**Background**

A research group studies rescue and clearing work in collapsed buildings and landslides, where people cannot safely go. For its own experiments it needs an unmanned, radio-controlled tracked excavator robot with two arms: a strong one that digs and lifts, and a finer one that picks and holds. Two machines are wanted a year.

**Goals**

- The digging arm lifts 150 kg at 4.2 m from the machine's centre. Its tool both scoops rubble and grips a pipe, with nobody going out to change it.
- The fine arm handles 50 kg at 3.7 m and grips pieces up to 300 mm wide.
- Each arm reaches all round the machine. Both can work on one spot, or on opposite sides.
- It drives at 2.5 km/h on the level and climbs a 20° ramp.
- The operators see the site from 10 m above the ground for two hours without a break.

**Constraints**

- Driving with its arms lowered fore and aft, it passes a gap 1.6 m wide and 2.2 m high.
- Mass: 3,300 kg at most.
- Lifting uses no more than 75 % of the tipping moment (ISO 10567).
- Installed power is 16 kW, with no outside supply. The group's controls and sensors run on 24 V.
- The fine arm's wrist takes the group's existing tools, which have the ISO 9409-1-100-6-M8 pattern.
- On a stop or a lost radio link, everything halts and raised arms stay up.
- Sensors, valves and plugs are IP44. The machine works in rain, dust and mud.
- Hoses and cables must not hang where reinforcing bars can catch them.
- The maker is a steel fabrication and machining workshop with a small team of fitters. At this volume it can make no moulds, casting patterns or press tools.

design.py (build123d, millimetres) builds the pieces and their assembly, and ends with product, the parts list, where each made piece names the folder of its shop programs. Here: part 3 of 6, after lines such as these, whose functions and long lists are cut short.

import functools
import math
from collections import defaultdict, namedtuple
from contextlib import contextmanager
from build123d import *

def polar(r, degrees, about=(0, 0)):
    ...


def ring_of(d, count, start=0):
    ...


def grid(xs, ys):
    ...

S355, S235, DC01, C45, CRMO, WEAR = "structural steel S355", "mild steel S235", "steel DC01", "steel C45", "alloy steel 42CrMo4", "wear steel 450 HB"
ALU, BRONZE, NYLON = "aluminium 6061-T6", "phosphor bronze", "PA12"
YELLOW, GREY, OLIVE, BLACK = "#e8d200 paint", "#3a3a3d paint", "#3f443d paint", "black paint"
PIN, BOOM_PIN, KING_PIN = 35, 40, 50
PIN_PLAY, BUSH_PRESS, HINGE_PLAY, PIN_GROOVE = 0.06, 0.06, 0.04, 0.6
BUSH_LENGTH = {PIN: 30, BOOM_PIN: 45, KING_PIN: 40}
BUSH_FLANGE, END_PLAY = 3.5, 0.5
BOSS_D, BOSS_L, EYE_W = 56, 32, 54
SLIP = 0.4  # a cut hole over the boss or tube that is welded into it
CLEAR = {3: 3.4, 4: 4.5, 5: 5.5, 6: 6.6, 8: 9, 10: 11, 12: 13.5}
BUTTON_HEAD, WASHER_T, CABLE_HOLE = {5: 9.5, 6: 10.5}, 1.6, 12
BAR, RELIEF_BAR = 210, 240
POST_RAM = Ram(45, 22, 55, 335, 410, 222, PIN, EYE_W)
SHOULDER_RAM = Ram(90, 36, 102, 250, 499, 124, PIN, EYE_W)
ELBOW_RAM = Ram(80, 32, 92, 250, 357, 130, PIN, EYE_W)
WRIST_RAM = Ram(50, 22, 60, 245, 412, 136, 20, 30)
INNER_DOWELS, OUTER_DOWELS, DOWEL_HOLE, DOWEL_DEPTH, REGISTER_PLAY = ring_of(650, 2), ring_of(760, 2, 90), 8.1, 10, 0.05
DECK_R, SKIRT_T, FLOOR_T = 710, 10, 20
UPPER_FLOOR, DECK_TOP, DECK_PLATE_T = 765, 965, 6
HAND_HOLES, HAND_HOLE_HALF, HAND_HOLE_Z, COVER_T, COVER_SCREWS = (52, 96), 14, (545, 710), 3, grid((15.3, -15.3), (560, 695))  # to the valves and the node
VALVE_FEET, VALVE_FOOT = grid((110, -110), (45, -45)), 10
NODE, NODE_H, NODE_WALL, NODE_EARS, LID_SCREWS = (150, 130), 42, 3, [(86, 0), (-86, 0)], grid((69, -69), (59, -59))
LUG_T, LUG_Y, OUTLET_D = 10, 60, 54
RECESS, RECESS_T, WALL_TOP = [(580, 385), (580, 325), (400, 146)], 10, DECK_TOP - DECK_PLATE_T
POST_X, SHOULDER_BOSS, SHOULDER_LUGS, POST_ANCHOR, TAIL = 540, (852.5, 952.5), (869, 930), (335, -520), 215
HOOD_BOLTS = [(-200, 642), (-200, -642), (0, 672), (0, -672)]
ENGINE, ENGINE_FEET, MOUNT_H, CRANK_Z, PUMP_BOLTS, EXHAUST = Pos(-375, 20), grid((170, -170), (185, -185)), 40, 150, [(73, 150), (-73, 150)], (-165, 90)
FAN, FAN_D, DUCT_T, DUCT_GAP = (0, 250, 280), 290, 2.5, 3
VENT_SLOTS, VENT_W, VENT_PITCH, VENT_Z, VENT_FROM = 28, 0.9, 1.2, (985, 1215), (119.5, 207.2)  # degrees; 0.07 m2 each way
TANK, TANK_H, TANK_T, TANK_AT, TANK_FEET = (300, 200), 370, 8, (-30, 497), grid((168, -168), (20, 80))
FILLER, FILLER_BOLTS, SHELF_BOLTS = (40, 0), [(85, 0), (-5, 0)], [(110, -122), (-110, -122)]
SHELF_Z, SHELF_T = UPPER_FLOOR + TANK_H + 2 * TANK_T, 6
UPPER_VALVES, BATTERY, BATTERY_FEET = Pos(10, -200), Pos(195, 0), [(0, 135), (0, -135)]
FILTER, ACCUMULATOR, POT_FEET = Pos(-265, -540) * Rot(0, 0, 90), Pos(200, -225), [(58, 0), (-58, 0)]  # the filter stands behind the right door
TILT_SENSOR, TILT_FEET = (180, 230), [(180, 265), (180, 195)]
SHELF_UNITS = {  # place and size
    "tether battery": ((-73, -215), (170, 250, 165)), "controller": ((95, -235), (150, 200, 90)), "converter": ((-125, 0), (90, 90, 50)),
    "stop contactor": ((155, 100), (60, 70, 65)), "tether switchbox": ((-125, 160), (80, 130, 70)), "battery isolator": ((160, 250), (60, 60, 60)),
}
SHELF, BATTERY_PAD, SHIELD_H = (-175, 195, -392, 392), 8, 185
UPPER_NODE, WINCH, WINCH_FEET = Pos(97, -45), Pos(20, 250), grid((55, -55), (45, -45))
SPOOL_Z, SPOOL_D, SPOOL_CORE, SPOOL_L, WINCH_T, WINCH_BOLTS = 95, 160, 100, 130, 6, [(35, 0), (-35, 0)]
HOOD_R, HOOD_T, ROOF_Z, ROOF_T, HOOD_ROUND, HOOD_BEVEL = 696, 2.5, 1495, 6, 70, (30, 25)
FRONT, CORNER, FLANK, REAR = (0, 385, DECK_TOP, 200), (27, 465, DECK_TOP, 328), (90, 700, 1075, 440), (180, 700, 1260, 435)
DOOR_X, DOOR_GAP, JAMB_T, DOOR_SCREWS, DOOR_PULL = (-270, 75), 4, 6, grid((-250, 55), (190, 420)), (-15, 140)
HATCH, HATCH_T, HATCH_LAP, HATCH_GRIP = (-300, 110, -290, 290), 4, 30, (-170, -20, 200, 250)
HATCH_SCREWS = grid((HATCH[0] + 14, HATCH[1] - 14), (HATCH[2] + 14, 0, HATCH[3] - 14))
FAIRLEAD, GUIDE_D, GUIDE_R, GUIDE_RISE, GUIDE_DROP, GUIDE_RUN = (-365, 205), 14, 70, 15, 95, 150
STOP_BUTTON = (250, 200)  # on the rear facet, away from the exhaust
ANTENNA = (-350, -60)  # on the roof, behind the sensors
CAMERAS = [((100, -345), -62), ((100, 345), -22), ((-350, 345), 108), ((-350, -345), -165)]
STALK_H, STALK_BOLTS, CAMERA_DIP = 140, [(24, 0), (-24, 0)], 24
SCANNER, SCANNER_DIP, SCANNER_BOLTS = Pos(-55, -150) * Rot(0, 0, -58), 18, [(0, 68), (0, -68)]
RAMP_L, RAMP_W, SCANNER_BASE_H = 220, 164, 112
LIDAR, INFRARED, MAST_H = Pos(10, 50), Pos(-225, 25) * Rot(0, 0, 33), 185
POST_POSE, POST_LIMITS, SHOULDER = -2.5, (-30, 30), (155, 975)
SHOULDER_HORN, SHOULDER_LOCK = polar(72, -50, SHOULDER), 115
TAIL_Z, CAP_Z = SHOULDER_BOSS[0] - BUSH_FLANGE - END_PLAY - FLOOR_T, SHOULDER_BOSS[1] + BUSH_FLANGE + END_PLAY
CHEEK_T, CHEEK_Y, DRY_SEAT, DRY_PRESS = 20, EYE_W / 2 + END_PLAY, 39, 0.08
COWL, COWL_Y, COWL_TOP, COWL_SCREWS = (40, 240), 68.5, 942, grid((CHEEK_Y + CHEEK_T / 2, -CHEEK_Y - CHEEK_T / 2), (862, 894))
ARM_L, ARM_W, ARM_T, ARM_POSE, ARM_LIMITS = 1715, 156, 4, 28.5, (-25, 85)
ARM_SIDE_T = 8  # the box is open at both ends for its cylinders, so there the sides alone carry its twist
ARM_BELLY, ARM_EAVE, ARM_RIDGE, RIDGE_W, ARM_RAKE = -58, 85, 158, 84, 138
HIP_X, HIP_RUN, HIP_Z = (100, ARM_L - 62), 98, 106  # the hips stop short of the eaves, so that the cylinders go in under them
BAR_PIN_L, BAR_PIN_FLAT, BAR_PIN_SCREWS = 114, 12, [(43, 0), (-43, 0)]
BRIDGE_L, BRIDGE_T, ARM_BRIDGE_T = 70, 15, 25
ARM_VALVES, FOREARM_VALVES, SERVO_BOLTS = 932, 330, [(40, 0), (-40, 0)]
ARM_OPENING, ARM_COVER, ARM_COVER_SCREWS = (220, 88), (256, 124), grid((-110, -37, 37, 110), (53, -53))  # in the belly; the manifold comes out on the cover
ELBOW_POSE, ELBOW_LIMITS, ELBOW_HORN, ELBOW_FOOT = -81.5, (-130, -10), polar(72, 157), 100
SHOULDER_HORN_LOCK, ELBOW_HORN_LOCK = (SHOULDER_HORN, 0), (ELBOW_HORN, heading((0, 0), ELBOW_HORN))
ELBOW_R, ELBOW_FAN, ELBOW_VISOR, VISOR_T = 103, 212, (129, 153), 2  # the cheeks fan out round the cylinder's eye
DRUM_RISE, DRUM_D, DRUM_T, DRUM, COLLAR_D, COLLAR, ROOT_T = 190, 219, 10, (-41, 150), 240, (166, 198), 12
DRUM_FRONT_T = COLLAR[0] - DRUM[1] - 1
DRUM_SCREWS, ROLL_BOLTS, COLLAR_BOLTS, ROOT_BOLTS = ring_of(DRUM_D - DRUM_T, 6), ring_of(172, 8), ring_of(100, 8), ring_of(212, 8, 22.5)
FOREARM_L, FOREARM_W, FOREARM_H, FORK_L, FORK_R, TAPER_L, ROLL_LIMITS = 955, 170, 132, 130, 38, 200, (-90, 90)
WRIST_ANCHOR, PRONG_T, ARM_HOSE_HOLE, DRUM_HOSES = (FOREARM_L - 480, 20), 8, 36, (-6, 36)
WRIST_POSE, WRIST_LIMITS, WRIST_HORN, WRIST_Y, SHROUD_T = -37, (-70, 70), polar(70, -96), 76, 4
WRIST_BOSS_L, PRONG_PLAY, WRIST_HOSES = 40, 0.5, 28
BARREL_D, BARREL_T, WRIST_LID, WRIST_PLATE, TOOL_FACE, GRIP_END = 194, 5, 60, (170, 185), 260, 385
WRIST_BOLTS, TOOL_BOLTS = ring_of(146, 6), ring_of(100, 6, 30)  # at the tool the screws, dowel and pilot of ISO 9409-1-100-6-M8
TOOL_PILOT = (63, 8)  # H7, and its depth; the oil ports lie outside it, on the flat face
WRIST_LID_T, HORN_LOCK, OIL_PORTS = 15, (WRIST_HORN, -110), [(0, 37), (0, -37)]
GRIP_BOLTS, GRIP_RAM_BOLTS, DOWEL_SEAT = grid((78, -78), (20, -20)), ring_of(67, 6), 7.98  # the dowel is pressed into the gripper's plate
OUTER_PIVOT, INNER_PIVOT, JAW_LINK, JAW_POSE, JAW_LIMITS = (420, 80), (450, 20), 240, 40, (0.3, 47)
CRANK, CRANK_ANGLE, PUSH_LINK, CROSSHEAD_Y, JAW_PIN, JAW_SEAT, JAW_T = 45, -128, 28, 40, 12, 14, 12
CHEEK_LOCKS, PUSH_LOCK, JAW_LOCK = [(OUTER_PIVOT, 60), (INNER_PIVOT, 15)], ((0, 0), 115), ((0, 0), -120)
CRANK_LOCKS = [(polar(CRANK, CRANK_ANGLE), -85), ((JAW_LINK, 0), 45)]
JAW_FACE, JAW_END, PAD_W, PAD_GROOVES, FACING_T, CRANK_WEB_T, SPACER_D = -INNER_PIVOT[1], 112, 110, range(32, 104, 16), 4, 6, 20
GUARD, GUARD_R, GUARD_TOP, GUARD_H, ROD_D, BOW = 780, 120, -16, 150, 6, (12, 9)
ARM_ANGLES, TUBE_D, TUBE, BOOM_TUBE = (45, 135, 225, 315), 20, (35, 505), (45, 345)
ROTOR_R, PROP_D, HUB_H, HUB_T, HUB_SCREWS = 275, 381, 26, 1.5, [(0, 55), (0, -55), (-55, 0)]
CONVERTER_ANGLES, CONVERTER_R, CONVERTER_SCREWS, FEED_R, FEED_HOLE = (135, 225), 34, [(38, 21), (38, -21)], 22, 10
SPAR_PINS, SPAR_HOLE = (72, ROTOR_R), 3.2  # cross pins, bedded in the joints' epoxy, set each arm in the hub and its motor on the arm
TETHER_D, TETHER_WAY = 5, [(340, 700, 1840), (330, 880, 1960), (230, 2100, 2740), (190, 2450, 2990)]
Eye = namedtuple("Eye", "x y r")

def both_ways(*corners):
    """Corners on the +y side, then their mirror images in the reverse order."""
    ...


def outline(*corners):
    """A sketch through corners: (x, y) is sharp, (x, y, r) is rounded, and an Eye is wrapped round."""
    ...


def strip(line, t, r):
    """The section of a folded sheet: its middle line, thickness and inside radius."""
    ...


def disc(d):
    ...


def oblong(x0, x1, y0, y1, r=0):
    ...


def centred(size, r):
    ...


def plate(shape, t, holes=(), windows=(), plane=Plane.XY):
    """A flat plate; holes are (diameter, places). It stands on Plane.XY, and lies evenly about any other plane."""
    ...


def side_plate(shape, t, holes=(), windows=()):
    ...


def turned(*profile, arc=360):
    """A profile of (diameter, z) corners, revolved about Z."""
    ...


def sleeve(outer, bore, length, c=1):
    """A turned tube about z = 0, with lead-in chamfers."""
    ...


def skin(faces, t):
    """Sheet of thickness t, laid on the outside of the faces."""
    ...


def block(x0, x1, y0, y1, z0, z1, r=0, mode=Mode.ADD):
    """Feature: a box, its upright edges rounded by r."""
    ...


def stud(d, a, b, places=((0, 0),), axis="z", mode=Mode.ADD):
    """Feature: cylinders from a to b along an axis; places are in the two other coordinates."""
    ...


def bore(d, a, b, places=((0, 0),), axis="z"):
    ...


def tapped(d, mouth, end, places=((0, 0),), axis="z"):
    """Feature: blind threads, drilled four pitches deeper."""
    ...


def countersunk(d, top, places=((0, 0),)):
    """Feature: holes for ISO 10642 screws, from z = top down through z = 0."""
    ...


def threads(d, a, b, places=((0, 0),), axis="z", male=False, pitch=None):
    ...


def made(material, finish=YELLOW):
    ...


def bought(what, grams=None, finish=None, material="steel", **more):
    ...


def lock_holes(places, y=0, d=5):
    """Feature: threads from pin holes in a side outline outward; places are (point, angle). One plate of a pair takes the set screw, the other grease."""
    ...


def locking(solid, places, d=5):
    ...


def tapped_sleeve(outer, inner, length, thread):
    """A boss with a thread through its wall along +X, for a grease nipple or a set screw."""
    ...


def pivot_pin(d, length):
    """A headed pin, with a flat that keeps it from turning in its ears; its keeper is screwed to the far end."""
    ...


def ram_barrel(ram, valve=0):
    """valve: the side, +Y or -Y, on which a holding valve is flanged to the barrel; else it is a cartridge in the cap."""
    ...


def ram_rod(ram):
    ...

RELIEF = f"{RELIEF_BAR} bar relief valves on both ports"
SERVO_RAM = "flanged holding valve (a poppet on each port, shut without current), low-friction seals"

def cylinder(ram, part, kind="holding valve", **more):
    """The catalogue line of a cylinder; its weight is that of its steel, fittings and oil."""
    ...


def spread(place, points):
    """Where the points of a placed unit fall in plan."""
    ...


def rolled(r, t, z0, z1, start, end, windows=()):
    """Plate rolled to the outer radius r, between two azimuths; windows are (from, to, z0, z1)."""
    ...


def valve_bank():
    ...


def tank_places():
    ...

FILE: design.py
@made(S355, GREY)
def make_tank_base():
    return plate(oblong(-185, 185, -TANK[1] / 2 - 5, TANK[1] / 2 + 5, 12), TANK_T, [(CLEAR[10], TANK_FEET)])


@made(S355, GREY)
def make_tank_lid():
    return plate(oblong(-TANK[0] / 2 - 5, TANK[0] / 2 + 5, -138, TANK[1] / 2 + 5, 12), TANK_T, [(62, [FILLER]), (6, FILLER_BOLTS), (8, SHELF_BOLTS)])


@bought("tank head: filler, breather, level switch, dip pipe and filter, with full-face NBR gasket and sealing washers", 1300, BLACK, "aluminium")
def make_tank_head():
    with BuildPart() as part:
        stud(110, 0, 8, [FILLER])
        stud(70, 0, 60, [FILLER])
        stud(60, -130, 0, [FILLER])
        stud(28, 20 - TANK_H, 0, [FILLER])
        bore(CLEAR[6], 0, 8, FILLER_BOLTS)
    return part.part


@bought("valve block: 5 fast proportional valves (two tracks, slew, shoulder swing, arm supply), CAN, 24 V 2.5 A, with relief and shut-off valves", 24000, "blackened steel")
def make_main_valve_block():
    return valve_bank()


def pot(*profile):
    with BuildPart() as part:
        block(-70, 70, -25, 25, 0, VALVE_FOOT, 12)
        add(turned((0, 0), *profile))
        bore(CLEAR[10], 0, VALVE_FOOT, POT_FEET)
    return part.part


@bought("pressure filter 3 micron, 250 bar, 80 L/min", 5200, "#27508c paint")
def make_pressure_filter():
    return pot((86, 0), (86, 70), (72, 70), (72, 230), (40, 245), (0, 245))


@bought("diaphragm accumulator 1 L, 250 bar, with safety block", 5500, "#a82018 paint")
def make_accumulator():
    return pot((50, 0), (50, 60), (94, 90), (94, 220), (50, 250), (20, 250), (20, 270), (0, 270))


@bought("starter battery 12 V 60 Ah, lead AGM, in its tray, with main fuse", 18000, "black plastic", "PP")
def make_starter_battery():
    with BuildPart() as part:
        block(-70, 70, -120, 120, 0, 190, 6)
        block(-20, 20, -150, 150, 0, VALVE_FOOT, 6)
        stud(18, 190, 208, [(-40, 90), (-40, -90)])
        bore(CLEAR[10], 0, VALVE_FOOT, BATTERY_FEET)
    return part.part


def unit_feet(name):
    (x, y), size = SHELF_UNITS[name]
    return [(x, y + side * (size[1] / 2 + 8)) for side in (1, -1)]


def shelf_unit(name):
    (x, y), (w, l, h) = SHELF_UNITS[name]
    with BuildPart() as part:
        block(x - w / 2, x + w / 2, y - l / 2, y + l / 2, 0, h, 5)
        block(x - 20, x + 20, y - l / 2 - 15, y + l / 2 + 15, 0, 5, 5)
        bore(CLEAR[6], 0, 5, unit_feet(name))
    return part.part


@bought("tether battery: 12 lithium-ion packs in series, 277 V 1524 Wh, unearthed, with protection, thermistors, fuse and service plug", 9500, "#55585c plastic", "ABS")
def make_tether_battery():
    return shelf_unit("tether battery")


@bought("real-time controller with load-moment limiter, video computer, command radio, WLAN, VDSL modem and winch driver, 24 V 120 W", 3400, "aluminium", "aluminium")
def make_controller():
    return shelf_unit("controller")


@bought("DC converter 12 V to 24 V, 25 A, with fuse", 900, "aluminium", "aluminium")
def make_converter():
    return shelf_unit("converter")


@bought("safety contactor 24 V 30 A, with radio stop receiver and watchdog", 450, "#d8b400 plastic", "PA6")
def make_stop_contactor():
    return shelf_unit("stop contactor")


@bought("tether switchbox: two-pole contactor 400 V DC 10 A, off-delay safety relay, insulation monitor, and charger 24 V to 277 V 150 W", 1100, "aluminium", "aluminium")
def make_tether_switchbox():
    return shelf_unit("tether switchbox")


@bought("battery isolator 12 V 250 A, sealed", 300, "red plastic", "PA6")
def make_battery_isolator():
    return shelf_unit("battery isolator")


@bought("two-axis safety inclinometer, two channels, gyro-stabilised, CAN, 24 V 2 W", 250, "aluminium", "aluminium")
def make_inclinometer():
    x, y = TILT_SENSOR
    with BuildPart() as part:
        block(x - 25, x + 25, y - 25, y + 25, 0, 34, 5)
        block(x - 20, x + 20, y - 44, y + 44, 0, 5, 5)
        bore(CLEAR[6], 0, 5, TILT_FEET)
    return part.part


@made(NYLON, "black plastic")
def make_battery_stand():
    """An open frame that keeps the cells off the shelf, which the oil tank warms."""
    (x, y), (w, l, _) = SHELF_UNITS["tether battery"]
    with BuildPart() as part:
        block(x - 15, x + 15, y - l / 2 - 15, y + l / 2 + 15, 0, BATTERY_PAD, 5)
        for rail in (y - l / 2 + 20, y + l / 2 - 35):
            block(x - w / 2, x + w / 2, rail, rail + 15, 0, BATTERY_PAD, 5)
        bore(CLEAR[6], 0, BATTERY_PAD, unit_feet("tether battery"))
    return part.part


@made(DC01, GREY)
def make_heat_shield():
    """Stands between the tether battery and the engine, in the cold air from the right vent."""
    return plate(oblong(-355, -76, 0, SHIELD_H), DUCT_T, plane=Plane.YZ.offset(SHELF[0] + 5))


@made(S355, GREY)
def make_shelf():
    bolts = [p for place in tank_places() for p in spread(place, SHELF_BOLTS)]
    units = [p for name in SHELF_UNITS for p in unit_feet(name)] + spread(UPPER_NODE, NODE_EARS) + spread(WINCH, WINCH_FEET)
    return plate(oblong(*SHELF, 20), SHELF_T, [(CLEAR[8], bolts), (6, units), (60, [(10, 45)])])


# ======== Tether winch; the spool's axis is Y

WINCH_Y = SPOOL_L / 2 + 14


@made(S235, GREY)
def make_winch_frame():
    y = WINCH_Y + WINCH_T / 2
    with BuildPart() as part:
        add(plate(strip([(-y, SPOOL_Z + 30), (-y, WINCH_T / 2), (y, WINCH_T / 2), (y, SPOOL_Z + 30)], WINCH_T, 6), 140, plane=Plane.YZ))
        bore(CLEAR[6], 0, WINCH_T, WINCH_FEET)
        bore(6, -100, 100, [(x, SPOOL_Z) for x, _ in WINCH_BOLTS], "y")
        bore(30.4, -100, 100, [(0, SPOOL_Z)], "y")
    return part.part


@made(ALU, "aluminium")
def make_spool():
    z = SPOOL_L / 2
    with BuildPart() as part:
        add(turned(*both_ways((16, z + 11.5), (17, z + 12), (40, z + 12), (40, z), (SPOOL_D, z), (SPOOL_D, z - 5), (SPOOL_CORE, z - 5))))
        bore(6, -20, 0, [(0, z + 6), (0, -z - 6)], "y")
        bore(14, 0, SPOOL_CORE, axis="x")  # the tether's inner end goes through to the slip ring; three dead turns take its pull
    return part.part


def winch_unit(*body):
    with BuildPart() as part:
        add(turned((0, -WINCH_T), (30, -WINCH_T), (30, 0), (86, 0), (86, 6), *body))
        bore(CLEAR[6], 0, 6, WINCH_BOLTS)
        bore(16.1, -WINCH_T, 40.1)
    return part.part


WINCH_DRIVE = "DC gear motor 24 V 60 W with magnetic powder clutch 2.5 N m and spool encoder"
SLIP_RING = "slip ring with ball bearings, 4 ways, 400 V 10 A"


@bought(WINCH_DRIVE, 2300, "#1aa0a8 paint")
def make_winch_motor():
    return winch_unit((56, 6), (56, 50), (48, 50), (48, 110), (36, 110), (36, 130), (0, 130))


@bought(WINCH_DRIVE, 140, "steel")
def make_winch_shaft():
    return turned((0, -45), (14, -45), (15.96, -44), (15.96, 40), (0, 40))


@bought(SLIP_RING, 260, "#b0483a plastic", "aluminium")
def make_slip_ring_case():
    return winch_unit((50, 6), (50, 48), (0, 48))


@bought(SLIP_RING, 90, "steel")
def make_slip_ring_rotor():
    return turned((8, -45), (14, -45), (15.96, -44), (15.96, 40), (8, 40))


# ======== Housing

def facet(azimuth, r, z, top, top_z=ROOF_Z):
    """A facet's plane: x is level, y runs up its slope, z points out."""
    return Plane(Rot(0, 0, azimuth) * Plane((r, 0, z), x_dir=(0, 1, 0), z_dir=(top_z - z, 0, r - top)).location)


def bevel(azimuth, r, z, top):
    inward, down = HOOD_BEVEL
    return facet(azimuth, top + (r - top) * down / (ROOF_Z - z), ROOF_Z - down, top - inward)


@functools.cache
def hood_room():
    """The room inside the housing; its sheets are laid on this."""
    facets = [FRONT, REAR, *[(side * f[0], *f[1:]) for f in (CORNER, FLANK) for side in (1, -1)]]
    with BuildPart() as room:
        block(-1500, 1500, -1500, 1500, DECK_TOP, ROOF_Z)
        for f in facets:
            split(bisect_by=facet(*f), keep=Keep.BOTTOM)
        fillet([e for e in room.edges() if e.bounding_box().size.Z > 100], HOOD_ROUND)
        for f in facets:
            split(bisect_by=bevel(*f), keep=Keep.BOTTOM)
        stud(2 * HOOD_R, DECK_TOP, ROOF_Z, mode=Mode.INTERSECT)
    return room.part


def hood_faces(x0, x1):
    with BuildPart() as part:
        add(hood_room())
        block(x0, x1, -DECK_R, DECK_R, 0, 2 * ROOF_Z, mode=Mode.INTERSECT)
    return part.faces()


def lying_in(plane, faces):
    return [f for f in faces if f.geom_type == GeomType.PLANE and (f.normal_at() - plane.z_dir).length < 1e-4]


def sloping(faces):
    """The facets and the rounds between them."""
    planes = [facet(side * f[0], *f[1:]) for f in (FRONT, CORNER, FLANK, REAR) for side in (1, -1)]
    return [f for f in faces if (f.normal_at().Z > 0.1 if f.geom_type == GeomType.CYLINDER else any(lying_in(p, [f]) for p in planes))]


def upright(faces, side=0):
    """The drum's faces."""
    return [f for f in faces if f.geom_type == GeomType.CYLINDER and abs(f.normal_at().Z) < 0.01 and f.center().Y * side >= 0]


def on_flank(x, s):
    """Places on the left facet, whose own x runs backward."""
    return -x, s


@made(DC01)
def make_hood_front():
    return skin(sloping(hood_faces(DOOR_X[1] + DOOR_GAP, DECK_R)), HOOD_T)


@made(DC01)
def make_hood_rear():
    plane = facet(*REAR)
    pipe = plane.to_local_coords(plane.intersect(Axis((*spread(ENGINE, [EXHAUST])[0], 0), UP)))
    with BuildPart() as part:
        add(skin(sloping(hood_faces(-DECK_R, DOOR_X[0] - DOOR_GAP)), HOOD_T))
        with BuildSketch(plane):
            with Locations((pipe.X, pipe.Y)):
                SlotOverall(72, 52, rotation=90)
            with Locations(STOP_BUTTON):
                Circle(22.4 / 2)  # IEC 60947-5-1 panel hole
        extrude(amount=HOOD_T, mode=Mode.SUBTRACT)
    return part.part


@made(DC01)
def make_hood_rear_skirt():
    with BuildPart() as part:
        add(skin(upright(hood_faces(-DECK_R, DOOR_X[0] - DOOR_GAP)), HOOD_T))
        slot = rolled(HOOD_R + 10, 20, *VENT_Z, 0, VENT_W)  # too narrow for a finger; cooling air comes in on the right and leaves behind the cooler
        add([slot.rotate(Axis.Z, first + VENT_PITCH * k) for first in VENT_FROM for k in range(VENT_SLOTS)], mode=Mode.SUBTRACT)
    return part.part


@made(DC01)
def make_hood_post_left():
    return skin(upright(hood_faces(DOOR_X[1] + DOOR_GAP, DECK_R), 1), HOOD_T)


@made(DC01)
def make_hood_post_right():
    return skin(upright(hood_faces(DOOR_X[1] + DOOR_GAP, DECK_R), -1), HOOD_T)


def eave(which):
    return skin(lying_in(bevel(*which), hood_room().faces()), HOOD_T)


@made(DC01)
def make_front_eave():
    return eave(FRONT)


@made(DC01)
def make_corner_eave():
    return eave(CORNER)


@made(DC01)
def make_side_eave():
    return eave(FLANK)


@made(DC01)
def make_rear_eave():
    return eave(REAR)


def camera_places():
    return [Pos(*place) * Rot(0, 0, bearing) for place, bearing in CAMERAS]

@made(S235)
def make_roof():
    x0, x1, y0, y1 = HATCH
    with BuildPart() as part:
        add(skin(lying_in(Plane.XY, hood_room().faces()), ROOF_T))
        block(x0 + HATCH_LAP, x1 - HATCH_LAP, y0 + HATCH_LAP, y1 - HATCH_LAP, ROOF_Z, ROOF_Z + ROOF_T, 20, Mode.SUBTRACT)
        holes = [(6, HATCH_SCREWS), (GUIDE_D + SLIP, [FAIRLEAD]), (22 + SLIP, [ANTENNA]), (CABLE_HOLE, [c[0] for c in CAMERAS]), (CLEAR[6], [p for place in camera_places() for p in spread(place, STALK_BOLTS)])]
        for d, places in holes:
            bore(d, ROOF_Z, ROOF_Z + ROOF_T, places)
    return part.part


@made(S235)
def make_hatch():
    sensors = (LIDAR, INFRARED)
    holes = [(CLEAR[6], HATCH_SCREWS + [p for place in sensors for p in spread(place, STALK_BOLTS)]), (CABLE_HOLE, [spread(place, [(0, 0)])[0] for place in sensors])]
    return plate(oblong(*HATCH, 16), HATCH_T, holes, [oblong(*HATCH_GRIP, 12), oblong(-58, 28, -20, 20, 12).moved(SCANNER)])


@made(NYLON, "#5a5210 plastic")
def make_hatch_pull():
    """A cup under the hatch's hand hole; it reaches 25 further in, so that the fingers lift on the steel."""
    x0, x1, y0, y1 = HATCH_GRIP
    with BuildPart() as part:
        block(x0 - 2.5, x1 + 2.5, y0 - 27.5, y1 + 2.5, -28, 0, 14.5)
        block(x0 - 8, x1 + 8, y0 - 33, y1 + 8, -2.5, 0, 20)
        block(x0, x1, y0 - 25, y1, -25.5, 0, 12, Mode.SUBTRACT)
    return part.part


@made(S235)
def make_deck_plate():
    with BuildPart() as opening:
        stud(2 * (HOOD_R - 45), 0, DECK_PLATE_T)
        for azimuth, r in ((0, FRONT[1]), (CORNER[0], CORNER[1]), (-CORNER[0], CORNER[1])):
            split(bisect_by=Plane((*polar(r - 35, azimuth), 0), z_dir=(*polar(1, azimuth), 0)), keep=Keep.BOTTOM)
    with BuildPart() as part:
        add(plate(disc(2 * DECK_R), DECK_PLATE_T, [(CLEAR[8], HOOD_BOLTS)], [outline(*both_ways((800, 500), (RECESS[0][0], 500), *[(*p, 15) for p in RECESS[1:]]))]))
        add(opening.part, mode=Mode.SUBTRACT)
    return part.part


@made(S235)
def make_door_jamb():
    ups = [s for _, s in DOOR_SCREWS[:2]]
    return plate(oblong(-18, 42, ups[0] - 25, ups[1] + 25, 5), JAMB_T, [(6, grid([0], ups))])


def pull_outline(r):
    x, s = on_flank(*DOOR_PULL)
    return outline(Eye(x, s - 35, r), Eye(x, s + 35, r))


@made(DC01)
def make_door_panel():
    face = facet(*FLANK).to_local_coords(lying_in(facet(*FLANK), hood_faces(*DOOR_X))[0])
    return plate(face, HOOD_T, [(CLEAR[6], [on_flank(*p) for p in DOOR_SCREWS])], [pull_outline(36.3)])


@made(DC01)
def make_door_skirt_left():
    return skin(upright(hood_faces(*DOOR_X), 1), HOOD_T)


@made(DC01)
def make_door_skirt_right():
    return skin(upright(hood_faces(*DOOR_X), -1), HOOD_T)


@made(NYLON, "#d8c300 plastic")
def make_door_pull():
    with BuildPart() as part:
        extrude(pull_outline(36), amount=-24)
        extrude(pull_outline(42), amount=2)
        add(plate(pull_outline(33.5), 30).moved(Pos(0, 0, -21.5)), mode=Mode.SUBTRACT)
    return part.part


@made("stainless steel 304", "stainless steel")
def make_tether_guide():
    with BuildPart() as part:
        with BuildLine(Plane.XZ):
            FilletPolyline((0, GUIDE_RISE), (0, -GUIDE_DROP), (GUIDE_RUN, -GUIDE_DROP), radius=GUIDE_R)
        with BuildSketch(Plane.XY.offset(GUIDE_RISE)):
            Circle(GUIDE_D / 2)
            Circle(GUIDE_D / 2 - 2, mode=Mode.SUBTRACT)
        sweep()
    return part.part


@bought("bell-mouthed guide bush 10 x 6.5, nylon", 2, "black plastic", "PA6")
def make_tether_bush():
    return turned((6.5, -8), (GUIDE_D - 4.2, -8), (GUIDE_D - 4.2, 0), (18, 0), (18, 6), (14, 6), (9, 4), (6.5, 0))


STOP_SWITCH = "emergency stop button 40 mm, 22 mm panel hole, two break contacts, 24 V"


@bought(STOP_SWITCH, 70, "red plastic", "PA6", threads=threads(22, 0, -14, male=True, pitch=1.5))
def make_stop_button():
    return turned((0, -45), (19, -45), (19, -14), (22, -14), (22, 0), (30, 0), (30, 8), (20, 8), (20, 16), (40, 16), (40, 24), (30, 29), (0, 29))


@bought("panel nut M22 x 1.5", 8, "black plastic", "PA6", threads=threads(22, 0, 6, pitch=1.5))
def make_panel_nut():
    return plate(outline(*ring_of(32, 6)), 6, [(22, [(0, 0)])])


@bought("low-profile antenna for command radio, stop radio and WLAN, M22 stud, with gasket and three coaxial leads", 180, "black plastic", "PA6", threads=threads(22, 0, -16, male=True, pitch=1.5))
def make_antenna():
    return turned((0, -16), (22, -16), (22, 0), (70, 0), (70, 8), (56, 16), (0, 16))


# ======== Roof sensors

def stalk(height, neck):
    with BuildPart() as part:
        add(turned((12, 0), (74, 0), (74, 40), (60, 56), (neck, 64), (neck, height - 30), (24, height - 30), (24, height - 1), (22, height), (12, height)))
        tapped(6, 0, 14, STALK_BOLTS)
    return part.part


@made(ALU, BLACK)
def make_camera_stalk():
    return stalk(STALK_H, 34)


@made(ALU, "aluminium")
def make_sensor_mast():
    return stalk(MAST_H, 44)


def stalk_socket():
    """Feature: the socket that a set screw clamps on a stalk, whose top is z = 0."""
    bore(24.1, -30, 0.5)
    bore(6, 0, 30, [(0, -15)], "y")


@bought("fisheye camera, 185 degrees, in a weatherproof housing with post socket, GigE, 24 V 4 W", 1100, "#151715 paint", "aluminium", threads=threads(6, 24, 12, [(0, -15)], "y"))
def make_fisheye_camera():
    with BuildPart() as part:
        body = turned((0, -30), (30, -30), (30, -22), (62, -22), (72, -12), (72, 44), (78, 46), (78, 58), (72, 60), (72, 100), (62, 104), (62, 150), (108, 182), (116, 186), (116, 204), (90, 208), (60, 224), (0, 230))
        add(body.moved(Pos(0, 0, 38) * Rot(0, 90 + CAMERA_DIP, 0)))
        stud(48, -30, 30)
        stalk_socket()
    return part.part


@bought("far-infrared camera head with four apertures and post socket, GigE, 24 V 12 W", 3800, "#d8d8dc paint", "aluminium", threads=threads(6, 24, 12, [(0, -15)], "y"))
def make_infrared_head():
    middle = (0, 108)
    with BuildPart() as part:
        add(turned((0, -50), (200, -50), (240, -30), (240, 30), (228, 38), (0, 38)).moved(Pos(0, *middle) * Rot(0, 90, 0)))
        stud(48, -30, 10)
        stud(80, -165, -100, [middle], "y")
        block(-35, 35, -160, -95, 35, middle[1], 12)
        add(rolled(134, 20, -25, 25, 25, 90).moved(Pos(0, *middle) * Rot(0, 90, 0)))  # cable duct
        bore(34, 0, 40, [polar(40, a, middle) for a in range(45, 360, 90)], "x")
        bore(16, 26, 40, [polar(100, a, middle) for a in range(0, 360, 45)], "x")
        stalk_socket()
    return part.part


@bought("lidar, 16 beams, 24 V 10 W", 1600, "#9a98a2 paint", "aluminium", threads=threads(6, 0, 14, STALK_BOLTS))
def make_lidar():
    with BuildPart() as part:
        add(turned((0, 0), (136, 0), (136, 50), (130, 52), (130, 145), (136, 147), (136, 172), (124, 180), (0, 180)))
        tapped(6, 0, 14, STALK_BOLTS)
    return part.part


RAMP_TOE = (RAMP_L / 2, 0)
RAMP_TOP = polar(RAMP_L, 180 - SCANNER_DIP, RAMP_TOE)
RAMP_HEEL = (RAMP_TOE[0] - RAMP_L / math.cos(math.radians(SCANNER_DIP)), 0)
RAMP_SEAT = Pos(*RAMP_TOE) * Rot(0, SCANNER_DIP, 0) * Pos(-RAMP_L / 2 - 10, 0)
SCANNER_SEAT = Pos(45, 0, SCANNER_BASE_H)


@made(S235)
def make_scanner_ramp():
    """Tips the scanner toward the ground; it lies between its two sides."""
    fold = polar(HATCH_T / math.sqrt(2), -45 - SCANNER_DIP, RAMP_TOP)
    line = [polar(RAMP_L - 15, -SCANNER_DIP, fold), fold, polar(math.dist(RAMP_TOP, RAMP_HEEL) - 4, -90 - SCANNER_DIP, fold)]
    with BuildPart() as part:
        add(side_plate(strip(line, HATCH_T, HATCH_T), RAMP_W - 2 * HATCH_T))
        for d, places in ((CLEAR[6], STALK_BOLTS), (CABLE_HOLE, [(0, 0)])):
            with Locations(*[RAMP_SEAT * Pos(*p) for p in places]):
                Hole(d / 2, HATCH_T)
    return part.part


@made(S235)
def make_scanner_ramp_side():
    return side_plate(outline((*RAMP_TOE, 1.5), (*RAMP_TOP, 2 * HATCH_T), RAMP_HEEL), HATCH_T)


@bought("scanner mount with junction box, damped", 2400, "#2a2a2c paint", "aluminium", threads=threads(6, 0, 14, STALK_BOLTS) + threads(6, SCANNER_BASE_H, SCANNER_BASE_H - 14, spread(SCANNER_SEAT, SCANNER_BOLTS)))
def make_scanner_base():
    with BuildPart() as part:
        block(-90, 90, -78, 78, 0, SCANNER_BASE_H, 8)
        tapped(6, 0, 14, STALK_BOLTS)
        tapped(6, SCANNER_BASE_H, SCANNER_BASE_H - 14, spread(SCANNER_SEAT, SCANNER_BOLTS))
    return part.part


@bought("laser scanner, 190 degrees, 24 V 20 W", 3700, "#2f58a8 paint", "aluminium")
def make_scanner():
    with BuildPart() as part:
        block(-75, 85, -60, 60, 0, 132, 8)
        block(-20, 20, -76, 76, 0, 5, 5)
        bore(CLEAR[6], 0, 5, SCANNER_BOLTS)
        add(plate(oblong(-20, 90, -70, 70), 22, windows=[oblong(-30, 79, -54, 54, 8)]).moved(Pos(0, 0, 55)), mode=Mode.SUBTRACT)
    return part.part


# ======== Shoulder post

@made(S355)
def make_shoulder_foot():
    shape = outline(*both_ways(Eye(-TAIL, 0, 26), Eye(0, 0, 56), (COWL[1], 56, 4)))
    with BuildPart() as part:
        add(plate(shape, FLOOR_T, [(KING_PIN, [(0, 0)]), (20, [(-TAIL, 0)])]))
        lock_holes([((-TAIL, FLOOR_T / 2), 180)])
    return part.part


@made(S355)
def make_shoulder_cap():
    return plate(outline(*both_ways(Eye(0, 0, 48), (70, CHEEK_Y), (112, CHEEK_Y))), FLOOR_T, [(KING_PIN, [(0, 0)])])


@made(S355)
def make_shoulder_cheek():
    low, front = TAIL_Z + FLOOR_T, COWL[1]
    shape = outline((70, low), (front, low), (front, COWL_TOP), Eye(*SHOULDER, 40), (70, CAP_Z + FLOOR_T))
    with BuildPart() as part:
        add(side_plate(shape, CHEEK_T, [(PIN, [SHOULDER, SHOULDER_HORN])]))
        lock_holes([(SHOULDER, SHOULDER_LOCK)], d=10)
        lock_holes([SHOULDER_HORN_LOCK])
        tapped(6, front, front - 12, {(0, z) for _, z in COWL_SCREWS}, "x")
    return part.part


@made(S235)
def make_cowl_front():
    """The cowl shuts the post round its hoses and the cylinder's pin; the rod dips into the notch."""
    shape = oblong(-COWL_Y, COWL_Y, TAIL_Z, COWL_TOP)
    return plate(shape, COVER_T, [(CLEAR[6], COWL_SCREWS)], [oblong(-20, 20, 887, 2 * COWL_TOP, 19)], Plane.YZ)


@made(S235)
def make_cowl_side():
    back, front = COWL
    return side_plate(outline((back, TAIL_Z, 6), (front, TAIL_Z), (front, COWL_TOP), (back, COWL_TOP, 6)), COVER_T)


@made(CRMO)
def make_shoulder_king_pin():
    return pivot_pin(KING_PIN, CAP_Z + FLOOR_T - TAIL_Z)


@bought("wrapped bush ISO 3547, 35 x 39 x 20, PTFE on steel, 140 MPa sliding", 33, "steel")
def make_dry_bush():
    return sleeve(DRY_SEAT + DRY_PRESS, PIN, CHEEK_T, 0.6)


@bought("wrapped bush ISO 3547, 35 x 39 x 30, PTFE on steel, 140 MPa sliding", 50, "steel")
def make_long_dry_bush():
    return sleeve(DRY_SEAT + DRY_PRESS, PIN, BUSH_LENGTH[PIN], 0.6)


@bought("wrapped bush ISO 3547, 35 x 39 x 15, PTFE on steel, 140 MPa sliding", 25, "steel")
def make_short_dry_bush():
    return sleeve(DRY_SEAT + DRY_PRESS, PIN, FORK_BOSS_L, 0.6)


@cylinder(POST_RAM, "barrel", "holding valve, low-friction seals")
def make_shoulder_swing_barrel():
    return ram_barrel(POST_RAM)


@cylinder(POST_RAM, "rod", "holding valve, low-friction seals")
def make_shoulder_swing_rod():
    gap = FLOOR_T / 2 + END_PLAY
    with BuildPart() as part:
        add(ram_rod(POST_RAM))
        block(-40, 40, -40, 40, -40, 40, mode=Mode.SUBTRACT)
        add(plate(outline(Eye(0, 0, 20), (-72, 20), (-72, -20)), 50, [(20, [(0, 0)])]).moved(Pos(0, 0, -25)))
        block(-54, 40, -40, 40, -gap, gap, mode=Mode.SUBTRACT)
    return part.part


@cylinder(SHOULDER_RAM, "barrel", SERVO_RAM)
def make_shoulder_barrel():
    return ram_barrel(SHOULDER_RAM, 1)


@cylinder(SHOULDER_RAM, "rod", SERVO_RAM)
def make_shoulder_rod():
    return ram_rod(SHOULDER_RAM)


@cylinder(ELBOW_RAM, "barrel", SERVO_RAM)
def make_elbow_barrel():
    return ram_barrel(ELBOW_RAM, -1)


@cylinder(ELBOW_RAM, "rod", SERVO_RAM)
def make_elbow_rod():
    return ram_rod(ELBOW_RAM)


@cylinder(WRIST_RAM, "barrel", SERVO_RAM)
def make_wrist_pitch_barrel():
    return ram_barrel(WRIST_RAM, -1)


@cylinder(WRIST_RAM, "rod", SERVO_RAM)
def make_wrist_pitch_rod():
    return ram_rod(WRIST_RAM)


# ======== Upper arm

@made(S355)
def make_arm_side():
    shape = outline(Eye(0, 0, 50), (80, ARM_BELLY), (ARM_L - 10, ARM_BELLY, 30), Eye(ARM_L, 0, 46), (HIP_X[1], ARM_EAVE), (HIP_X[0], ARM_EAVE))
    return side_plate(shape, ARM_SIDE_T, [(BOSS_D + SLIP, [(0, 0), (ARM_L, 0)])])


@made(S355)
def make_arm_belly():
    y = ARM_W / 2 - ARM_SIDE_T
    holes = [(CLEAR[6], spread(Pos(ARM_VALVES, 0), ARM_COVER_SCREWS))]
    return plate(outline(*both_ways((ARM_RAKE + 35, 22, 20), (ARM_RAKE, 22), (ARM_RAKE, y), (ARM_L - 80, y))), ARM_T, holes, [centred(ARM_OPENING, 16).moved(Pos(ARM_VALVES, 0))])


@made(S355)
def make_arm_cover_frame():
    """Gives the belly back what the opening takes, and carries the cover's threads."""
    return plate(centred(ARM_COVER, 20), JAMB_T, [(6, ARM_COVER_SCREWS)], [centred(ARM_OPENING, 16)])


@made(S355)
def make_arm_cover():
    return plate(centred(ARM_COVER, 20), ARM_T, [(CLEAR[6], ARM_COVER_SCREWS + SERVO_BOLTS)])


@made(S355)
def make_arm_boss():
    return sleeve(BOSS_D, DRY_SEAT, BOSS_L - END_PLAY)


HIPS = [((x, HIP_Z), (x + run, ARM_RIDGE - ARM_T)) for x, run in zip(HIP_X, (HIP_RUN, -HIP_RUN))]


@made(S355)
def make_arm_ridge():
    y, top = ARM_W / 2 - ARM_SIDE_T, ARM_RIDGE - ARM_T
    with BuildPart() as room:
        add(plate(outline((y, ARM_EAVE), (RIDGE_W / 2, top, 8), (-RIDGE_W / 2, top, 8), (-y, ARM_EAVE)), 2 * ARM_L, plane=Plane.YZ))
        add(side_plate(outline((HIP_X[0], ARM_EAVE), (HIP_X[1], ARM_EAVE), *HIPS[1], *HIPS[0][::-1]), ARM_W), mode=Mode.INTERSECT)
    return skin([f for f in room.faces() if abs(f.normal_at().X) < 0.01 and f.normal_at().Z > 0], ARM_T)


@made(S355)
def make_arm_hip():
    """Shuts an end of the ridge."""
    eave = ARM_W / 2 - ARM_SIDE_T
    low = eave - (eave - RIDGE_W / 2) * (HIP_Z - ARM_EAVE) / (ARM_RIDGE - ARM_T - ARM_EAVE)
    return plate(outline(*both_ways((0, low), (math.dist(*HIPS[0]), RIDGE_W / 2, 14))), ARM_T)


@made(CRMO, "blackened steel")
def make_bar_pin():
    """A cylinder's eye turns on its middle; the flats at its ends are screwed to a bridge."""
    d, end = PIN - PIN_PLAY, BAR_PIN_L / 2
    with BuildPart() as part:
        add(turned(*both_ways((0, end), (d - 2, end), (d, end - 1))))
        for way in (1, -1):
            block(BAR_PIN_FLAT, PIN, -PIN, PIN, *sorted((way * CHEEK_Y, way * end)), mode=Mode.SUBTRACT)
        bore(12, -PIN, PIN, [(0, z) for z, _ in BAR_PIN_SCREWS], "x")
    return part.part


@made(S355)
def make_arm_bridge():
    """Spans the arm behind a cylinder's eye, and leads its push or pull into both sides."""
    y = ARM_W / 2 - ARM_SIDE_T
    with BuildPart() as part:
        add(plate(oblong(0, BRIDGE_L, -y, y), ARM_BRIDGE_T, windows=[oblong(-10, 19, -CHEEK_Y - 1.5, CHEEK_Y + 1.5, 3)]).moved(Pos(0, 0, -ARM_BRIDGE_T / 2)))
        bore(CLEAR[12], 0, BRIDGE_L, BAR_PIN_SCREWS, "x")
    return part.part


def servo_block():
    with BuildPart() as part:
        block(-60, 60, -42, 42, 0, 24)
        for x in (-58, -18, 22):
            block(x, x + 36, -36, 36, 24, 52, 4)
        tapped(6, 0, 10, SERVO_BOLTS)
    return part.part


@bought("manifold with three servo valves, shut-off valves and accelerometer, CAN, 24 V 0.5 A", 3100, "aluminium", threads=threads(6, 0, 10, SERVO_BOLTS))
def make_servo_manifold():
    return servo_block()


# ======== Elbow drum; its round pieces lie along their own Z

@made(S355)
def make_elbow_cheek():
    top = DRUM_RISE - math.sqrt((DRUM_D / 2) ** 2 - CHEEK_Y ** 2)
    with BuildSketch() as shape:
        Circle(ELBOW_R)
        add(oblong(0, DRUM_D, -DRUM_D, DRUM_D))
        add(outline(Eye(0, 0, 40), (ELBOW_FOOT, top - 25, 20), (ELBOW_FOOT, top), (-2 * ELBOW_R, top), polar(ELBOW_R + 5, ELBOW_FAN)), mode=Mode.INTERSECT)
    return locking(side_plate(shape.sketch, CHEEK_T, [(DRY_SEAT, [(0, 0)]), (PIN, [ELBOW_HORN])]), [ELBOW_HORN_LOCK])


@made(S235)
def make_elbow_visor():
    """Lies between the cheeks' rims, over the cylinder's eye."""
    return rolled(ELBOW_R, VISOR_T, -CHEEK_Y, CHEEK_Y, *ELBOW_VISOR)


@made(S355)
def make_drum_shell():
    with BuildPart() as part:
        stud(DRUM_D, *DRUM)
        bore(DRUM_D - 2 * DRUM_T, *DRUM)
        tapped(5, DRUM[0], DRUM[0] + 10, DRUM_SCREWS)
        bore(ARM_HOSE_HOLE, 0, DRUM_D, grid([0], DRUM_HOSES), "y")
    return part.part


@made(S355)
def make_drum_front():
    return plate(disc(DRUM_D), DRUM_FRONT_T, [(140 + SLIP, [(0, 0)]), (12, ROLL_BOLTS)])


@made(S235)
def make_drum_cover():
    return plate(disc(DRUM_D), ARM_T, [(CLEAR[5], DRUM_SCREWS)])


ROLL_DRIVE = f"hydraulic vane rotary actuator 1200 N m, 200 degrees, 40 mm through bore, with cross-roller bearing, holding valve, {RELIEF} and absolute encoder"


@bought(ROLL_DRIVE, 9500, "blackened steel")
def make_roll_actuator_case():
    z = DRUM[1]
    with BuildPart() as part:
        add(turned((100.1, z - 85), (146, z - 85), (146, z - 16), (196, z - 16), (196, z), (140, z), (140, z + 8), (124.1, z + 8), (124.1, z - 12.1), (100.1, z - 12.1)))
        bore(CLEAR[12], z - 16, z, ROLL_BOLTS)
    return part.part


@bought(ROLL_DRIVE, 5500, "steel", threads=threads(12, COLLAR[0], COLLAR[0] - 18, COLLAR_BOLTS))
def make_roll_actuator_shaft():
    z = DRUM[1]
    with BuildPart() as part:
        add(turned((40, z - 85), (100, z - 85), (100, z - 12), (124, z - 12), (124, COLLAR[0]), (59.9, COLLAR[0]), (59.9, COLLAR[0] + 6), (40, COLLAR[0] + 6)))
        tapped(12, COLLAR[0], COLLAR[0] - 18, COLLAR_BOLTS)
    return part.part


@made(ALU)
def make_roll_collar():
    a, b = COLLAR
    with BuildPart() as part:
        add(turned((60, a + 1), (62, a), (COLLAR_D - 4, a), (COLLAR_D, a + 2), (COLLAR_D, b), (160, b), (160, a + 20), (60, a + 20)))
        bore(CLEAR[12], a, b, COLLAR_BOLTS)
        tapped(10, b, b - 20, ROOT_BOLTS)
    return part.part


# ======== Forearm

FOREARM_ROOT = COLLAR[1] + ROOT_T


@made(S355)
def make_forearm_root():
    h = FOREARM_H / 2 - ARM_T
    return plate(disc(COLLAR_D), ROOT_T, [(CLEAR[10], ROOT_BOLTS)], [oblong(-62, 62, -h, h, 10)])


@made(S355)
def make_forearm_side():
    h = FOREARM_H / 2
    shape = outline((FOREARM_ROOT, h), (FOREARM_L - TAPER_L, h, 3 * ARM_T), Eye(FOREARM_L, 0, FORK_R), (FOREARM_L - FORK_L, -h), (FOREARM_ROOT, -h))
    return side_plate(shape, PRONG_T, [(BOSS_D + SLIP, [(FOREARM_L, 0)]), (FOREARM_BOSS_D + SLIP, [WRIST_ANCHOR])])


@made(S355)
def make_forearm_back():
    h = FOREARM_H / 2
    fall = math.degrees(math.atan(h / TAPER_L) - math.asin(FORK_R / math.hypot(h, TAPER_L)))
    fold = (FOREARM_L - TAPER_L - ARM_T / 2 * math.tan(math.radians(fall / 2)), h - ARM_T / 2)
    return side_plate(strip([(FOREARM_ROOT, fold[1]), fold, polar(TAPER_L - FORK_L, -fall, fold)], ARM_T, 2 * ARM_T), FOREARM_W - 2 * PRONG_T)


@made(S355)
def make_forearm_belly():
    y = FOREARM_W / 2 - PRONG_T
    return plate(oblong(FOREARM_ROOT, FOREARM_L - FORK_L, -y, y), ARM_T, [(CLEAR[6], spread(Pos(FOREARM_VALVES, 0), SERVO_BOLTS)), (12, [(WRIST_ANCHOR[0], (FOREARM_W - FOREARM_BOSS_L) / 2)])])


FORK_BOSS_L, FOREARM_BOSS_D, FOREARM_BOSS_L = 15, 36, (FOREARM_W - WRIST_RAM.eye_w) / 2 - END_PLAY


@made(S355)
def make_fork_boss():
    return sleeve(BOSS_D, DRY_SEAT, FORK_BOSS_L)


@made(S355)
def make_forearm_boss():
    return tapped_sleeve(FOREARM_BOSS_D, WRIST_RAM.pin, FOREARM_BOSS_L, 5)


@made(S355)
def make_forearm_bridge():
    y = FOREARM_W / 2 - PRONG_T
    return plate(oblong(-BRIDGE_L, 0, -y, y), BRIDGE_T)


# ======== Wrist

WRIST_GAP, WRIST_H = WRIST_Y - CHEEK_T, math.sqrt((BARREL_D / 2) ** 2 - WRIST_Y ** 2)


@made(S355)
def make_wrist_cheek():
    shape = outline(Eye(0, 0, 40), (20, -40, 8), (WRIST_LID, -WRIST_H), (WRIST_PLATE[0], -WRIST_H), (WRIST_PLATE[0], WRIST_H), (-22, WRIST_H, 20))
    return side_plate(shape, CHEEK_T, [(BOSS_D + SLIP, [(0, 0)])])


@made(S355)
def make_wrist_boss():
    return sleeve(BOSS_D, PIN, WRIST_BOSS_L)


@made(CRMO)
def make_wrist_pin():
    """Its head lies inside the wrist and its keeper outside the fork, so that both prongs share a side load."""
    return pivot_pin(PIN, WRIST_BOSS_L + END_PLAY + FORK_BOSS_L + PRONG_PLAY)


@made(S355)
def make_wrist_shroud():
    half = math.degrees(math.acos(WRIST_H / (BARREL_D / 2 - SHROUD_T)))
    return rolled(BARREL_D / 2, SHROUD_T, WRIST_LID + WRIST_LID_T, WRIST_PLATE[0], 90 - half, 90 + half)


@made(S355)
def make_wrist_lid():
    with BuildPart() as part:
        add(plate(disc(BARREL_D), WRIST_LID_T, [(ARM_HOSE_HOLE, [(0, -WRIST_HOSES)])]))
        block(-WRIST_GAP, WRIST_GAP, -BARREL_D, BARREL_D, 0, WRIST_LID_T, mode=Mode.INTERSECT)
    return part.part


@made(S355)
def make_wrist_horn():
    return locking(side_plate(outline(Eye(*WRIST_HORN, 25), (WRIST_LID, -85), (WRIST_LID, 5)), LUG_T, [(WRIST_RAM.pin, [WRIST_HORN])]), [HORN_LOCK])


@made(S355)
def make_wrist_plate():
    return plate(disc(BARREL_D), WRIST_PLATE[1] - WRIST_PLATE[0], [(100 + SLIP, [(0, 0)]), (8, WRIST_BOLTS)])


def barrel(length):
    return plate(disc(BARREL_D), length, [(BARREL_D - 2 * BARREL_T, [(0, 0)])])


@made(S355)
def make_wrist_barrel():
    return barrel(TOOL_FACE - WRIST_PLATE[1] - 2)


WRIST_DRIVE = f"helical hydraulic rotary actuator 450 N m, 360 degrees, with cross-roller bearing, tool flange ISO 9409-1-100-6-M8 with pilot 63 H7, holding valve, {RELIEF}, two oil passages with O-ring face ports 74 apart, a 4-way slip ring and absolute encoder"


@bought(WRIST_DRIVE, 4800, "blackened steel")
def make_wrist_actuator_case():
    z = WRIST_PLATE[1]
    with BuildPart() as part:
        add(turned((0, 105), (98, 105), (100, 106), (100, z), (164, z), (164, z + 12), (128, z + 12), (128, TOOL_FACE - 22.1), (70.1, TOOL_FACE - 22.1), (70.1, 124.9), (0, 124.9)))
        bore(CLEAR[8], z, z + 12, WRIST_BOLTS)
    return part.part


@bought(WRIST_DRIVE, 3000, "steel", threads=threads(8, TOOL_FACE, TOOL_FACE - 15, TOOL_BOLTS))
def make_tool_flange():
    with BuildPart() as part:
        stud(70, 125, TOOL_FACE)
        stud(125, TOOL_FACE - 22, TOOL_FACE)
        tapped(8, TOOL_FACE, TOOL_FACE - 15, TOOL_BOLTS)
        bore(DOWEL_HOLE, TOOL_FACE - 10, TOOL_FACE, [(50, 0)])
        bore(TOOL_PILOT[0], TOOL_FACE - TOOL_PILOT[1], TOOL_FACE)
        bore(5, TOOL_FACE - 8, TOOL_FACE, OIL_PORTS)
    return part.part


# ======== Gripper; its side outlines lie in the plane in which the jaws close

GRIP_TOP = TOOL_FACE + ROOT_T
GRIP_RAM_END, CHEEK_GAP = GRIP_TOP + 74, PAD_W / 2 + END_PLAY


def crosshead_at(angle):
    """Where the crosshead's pins stand along the tool when the jaw links lean out by this angle."""
    x, z = polar(CRANK, angle + CRANK_ANGLE, OUTER_PIVOT)
    return x - math.sqrt(PUSH_LINK ** 2 - (z - CROSSHEAD_Y) ** 2)


@made(S355, OLIVE)
def make_gripper_plate():
    with BuildPart() as part:
        add(plate(disc(BARREL_D), ROOT_T, [(CLEAR[8], TOOL_BOLTS), (8, GRIP_BOLTS), (DOWEL_SEAT, [(50, 0)]), (5, OIL_PORTS), (14, [(0, 0)])]))
        countersunk(8, ROOT_T, GRIP_RAM_BOLTS)
    return part.part


@made(S355, OLIVE)
def make_gripper_barrel():
    return barrel(GRIP_END - GRIP_TOP)


@made(S355, OLIVE)
def make_gripper_ledge():
    with BuildPart() as part:
        add(plate(disc(BARREL_D - 2 * BARREL_T), ROOT_T, [(CLEAR[8], GRIP_BOLTS)]))
        block(CHEEK_GAP + 4, BARREL_D, -BARREL_D, BARREL_D, 0, ROOT_T, mode=Mode.INTERSECT)
    return part.part


@made(S355, OLIVE)
def make_gripper_cheek():
    h = math.sqrt((BARREL_D / 2 - BARREL_T) ** 2 - (CHEEK_GAP + JAW_T) ** 2)
    shape = outline(*both_ways((GRIP_TOP + ROOT_T, h), (GRIP_END + 5, h), Eye(*OUTER_PIVOT, 19), Eye(*INNER_PIVOT, 18)))
    holes = [(JAW_PIN, both_ways(OUTER_PIVOT, INNER_PIVOT)), (14, both_ways(polar(CRANK, JAW_POSE + CRANK_ANGLE, OUTER_PIVOT)))]
    return locking(side_plate(shape, JAW_T, holes), [((x, side * z), side * angle) for (x, z), angle in CHEEK_LOCKS for side in (1, -1)])


GRIP_RAM = f"short-stroke hydraulic cylinder 50/25 x 38, {BAR} bar, O-ring face ports 74 apart, with flanged holding valve, {RELIEF}, stroke encoder and two pressure sensors"


@bought(GRIP_RAM, 2300, BLACK, threads=threads(8, GRIP_TOP, GRIP_TOP + 16, GRIP_RAM_BOLTS))
def make_grip_barrel():
    with BuildPart() as part:
        stud(84, GRIP_TOP, GRIP_RAM_END)
        block(0, 53, -14, 14, GRIP_TOP + 22, GRIP_RAM_END - 4, 3)  # holding valve
        bore(50, GRIP_TOP + 10, GRIP_TOP + 60)
        bore(25.2, GRIP_TOP + 10, GRIP_RAM_END)
        tapped(8, GRIP_TOP, GRIP_TOP + 16, GRIP_RAM_BOLTS)
        bore(5, GRIP_TOP, GRIP_TOP + 8, OIL_PORTS)
    return part.part


@bought(GRIP_RAM, 400, "chrome", threads=threads(12, -10, -28))
def make_grip_rod():
    end = GRIP_TOP + 11 - crosshead_at(JAW_LIMITS[0])
    with BuildPart() as part:
        stud(25, end, -10)
        stud(49.8, end, end + 12)
        tapped(12, -10, -28)
    return part.part


@bought("wrapped bush ISO 3547, 12 x 14 x 12, PTFE on steel, 140 MPa sliding", 4, "steel")
def make_jaw_bush():
    return sleeve(JAW_SEAT + BUSH_PRESS, JAW_PIN, JAW_T, 0.3)


CROSSHEAD_W = PAD_W - 4 * JAW_T - 4 * END_PLAY


@made(C45, OLIVE)
def make_crosshead():
    with BuildPart() as part:
        add(side_plate(outline(Eye(0, CROSSHEAD_Y, 10), Eye(0, -CROSSHEAD_Y, 10)), CROSSHEAD_W, [(JAW_SEAT, both_ways((0, CROSSHEAD_Y)))]))
        bore(CLEAR[12], -10, 10, axis="x")
    return part.part


@made(S355, OLIVE)
def make_push_link():
    return locking(side_plate(outline(Eye(0, 0, 15), Eye(PUSH_LINK, 0, 12)), JAW_T, [(JAW_PIN, [(0, 0)]), (JAW_SEAT, [(PUSH_LINK, 0)])]), [PUSH_LOCK])


@made(S355, OLIVE)
def make_jaw_crank():
    end = polar(CRANK, CRANK_ANGLE)
    return locking(side_plate(outline(Eye(0, 0, 22), Eye(*end, 16), (25, -22, 20), Eye(JAW_LINK, 0, 22)), JAW_T, [(JAW_SEAT, [(0, 0)]), (JAW_PIN, [end, (JAW_LINK, 0)])]), CRANK_LOCKS)


@made(S355, OLIVE)
def make_jaw_crank_web():
    y = PAD_W / 2 - JAW_T
    return plate(oblong(10, JAW_LINK - 32, -y, y), CRANK_WEB_T)


@made(S355, OLIVE)
def make_jaw_guide_link():
    return side_plate(outline(Eye(0, 0, 12), Eye(JAW_LINK, 0, 12)), JAW_T, [(JAW_SEAT, [(0, 0), (JAW_LINK, 0)])])


def link_spacer(layer):
    """The tube round a pin that ties a pair of links together; the cranks are layer 0."""
    return side_plate(disc(SPACER_D), PAD_W - 2 * JAW_T - 2 * layer * (JAW_T + END_PLAY), [(SPACER_D - 6, [(0, 0)])])


@made(S355, OLIVE)
def make_push_link_spacer():
    return link_spacer(1)


@made(S355, OLIVE)
def make_jaw_guide_spacer():
    return link_spacer(2)


JAW_KNEE = (OUTER_PIVOT[0] - INNER_PIVOT[0], OUTER_PIVOT[1] - INNER_PIVOT[1])


@made(S355, OLIVE)
def make_jaw_side():
    back = JAW_FACE + JAW_T
    shape = outline(Eye(0, 0, 15), (22, back), (JAW_END, back), (JAW_END, back + 8), (60, 48, 20), (20, 48, 12), Eye(*JAW_KNEE, 18))
    return locking(side_plate(shape, JAW_T, [(JAW_PIN, [(0, 0)]), (JAW_SEAT, [JAW_KNEE])]), [JAW_LOCK])


@made(S355, "#202220 paint")
def make_jaw_pad():
    with BuildPart() as part:
        block(24, JAW_END, -PAD_W / 2, PAD_W / 2, JAW_FACE + FACING_T, JAW_FACE + JAW_T)
    return part.part


@bought("ribbed rubber sheet, NBR 80 Shore A, 4 thick, cut to 88 x 110", 38, "black rubber", "rubber")
def make_jaw_facing():
    with BuildPart() as part:
        block(24, JAW_END, -PAD_W / 2, PAD_W / 2, JAW_FACE, JAW_FACE + FACING_T)
        for x in PAD_GROOVES:
            block(x, x + 8, -PAD_W, PAD_W, JAW_FACE, JAW_FACE + 2, mode=Mode.SUBTRACT)
    return part.part


# ======== Drone

def carbon(outer, inner, length, more=""):
    return bought(f"carbon tube {outer} x {inner}, cut to {length:.0f}{more}", round(0.00122 * (outer ** 2 - inner ** 2) * length), "#222224 plastic", "carbon fibre")


def tube(outer, inner, length):
    return plate(disc(outer), length, [(inner, [(0, 0)])])


ROD_L, POST_L = GUARD - 2 * GUARD_R - 16, GUARD_H + BOW[1]


@carbon(TUBE_D, 18, TUBE[1] - TUBE[0], " and cross drilled")
def make_drone_arm():
    with BuildPart() as part:
        add(tube(TUBE_D, 18, TUBE[1] - TUBE[0]))
        bore(SPAR_HOLE, -TUBE_D, TUBE_D, [(0, r - TUBE[0]) for r in SPAR_PINS], "y")
    return part.part


@carbon(TUBE_D, 18, BOOM_TUBE[1] - BOOM_TUBE[0])
def make_drone_camera_tube():
    return tube(TUBE_D, 18, BOOM_TUBE[1] - BOOM_TUBE[0])


@carbon(ROD_D, 4, ROD_L)
def make_guard_rail():
    return tube(ROD_D, 4, ROD_L)


@carbon(ROD_D, 4, POST_L)
def make_guard_post():
    return tube(ROD_D, 4, POST_L)

@made(NYLON, "black plastic")
def make_drone_hub():
    with BuildPart() as part:
        add(plate(disc(122), HUB_H, [(96, [(0, 0)])]).moved(Pos(0, 0, -HUB_H / 2)))
        for angle, start in [(a, TUBE[0]) for a in ARM_ANGLES] + [(0, BOOM_TUBE[0])]:
            add(plate(oblong(start - 3, 82, -HUB_H / 2, HUB_H / 2), HUB_H).moved(Rot(0, 0, angle) * Pos(0, 0, -HUB_H / 2)))
            add(turned((0, start - 4), (14, start - 4), (14, start), (TUBE_D + 0.3, start), (TUBE_D + 0.3, 90), (0, 90)).moved(Rot(0, 0, angle) * Rot(0, 90, 0)), mode=Mode.SUBTRACT)
        bore(2.3, -HUB_H, HUB_H, HUB_SCREWS)
        add([side_plate(disc(SPAR_HOLE), HUB_H).moved(Rot(0, 0, a) * Pos(SPAR_PINS[0], 0)) for a in ARM_ANGLES], mode=Mode.SUBTRACT)
    return part.part


@made("aluminium 7075-T6", BLACK)
def make_drone_plate():
    screws = [p for a in CONVERTER_ANGLES for p in spread(Rot(0, 0, a), CONVERTER_SCREWS)]
    return plate(outline(*[(*p, 8) for p in ring_of(184, 8, 22.5)]), HUB_T, [(CLEAR[3], HUB_SCREWS + screws), (CABLE_HOLE + 0.3, [(0, 0)]), (FEED_HOLE, [polar(FEED_R, a) for a in CONVERTER_ANGLES])])


@bought("cable gland M12 x 1.5 with cord grip, 3 to 6.5", 4, "black plastic", "PA6", threads=threads(12, 0, -8, male=True, pitch=1.5))
def make_tether_gland():
    with BuildPart() as part:
        add(turned((0, -8), (12, -8), (12, 8), (15, 8), (15, 16), (10, 20), (0, 20)))
        add(plate(outline(*ring_of(17.3, 6)), 5))
        bore(TETHER_D + 0.2, -8, 20)
    return part.part


@bought("gland nut M12 x 1.5", 1, "black plastic", "PA6", threads=threads(12, 0, 5, pitch=1.5))
def make_gland_nut():
    return plate(outline(*ring_of(19.6, 6)), 5, [(12, [(0, 0)])])


@bought("rubber grommet for a 10 hole in 1.5 plate", 1, "black rubber", "rubber")
def make_small_grommet():
    d, t = FEED_HOLE, HUB_T
    return turned((4, 2), (d + 5, 2), (d + 5, 0), (d, 0), (d, -t), (d + 1.5, -t), (d - 1, -t - 2), (4, -t - 2))
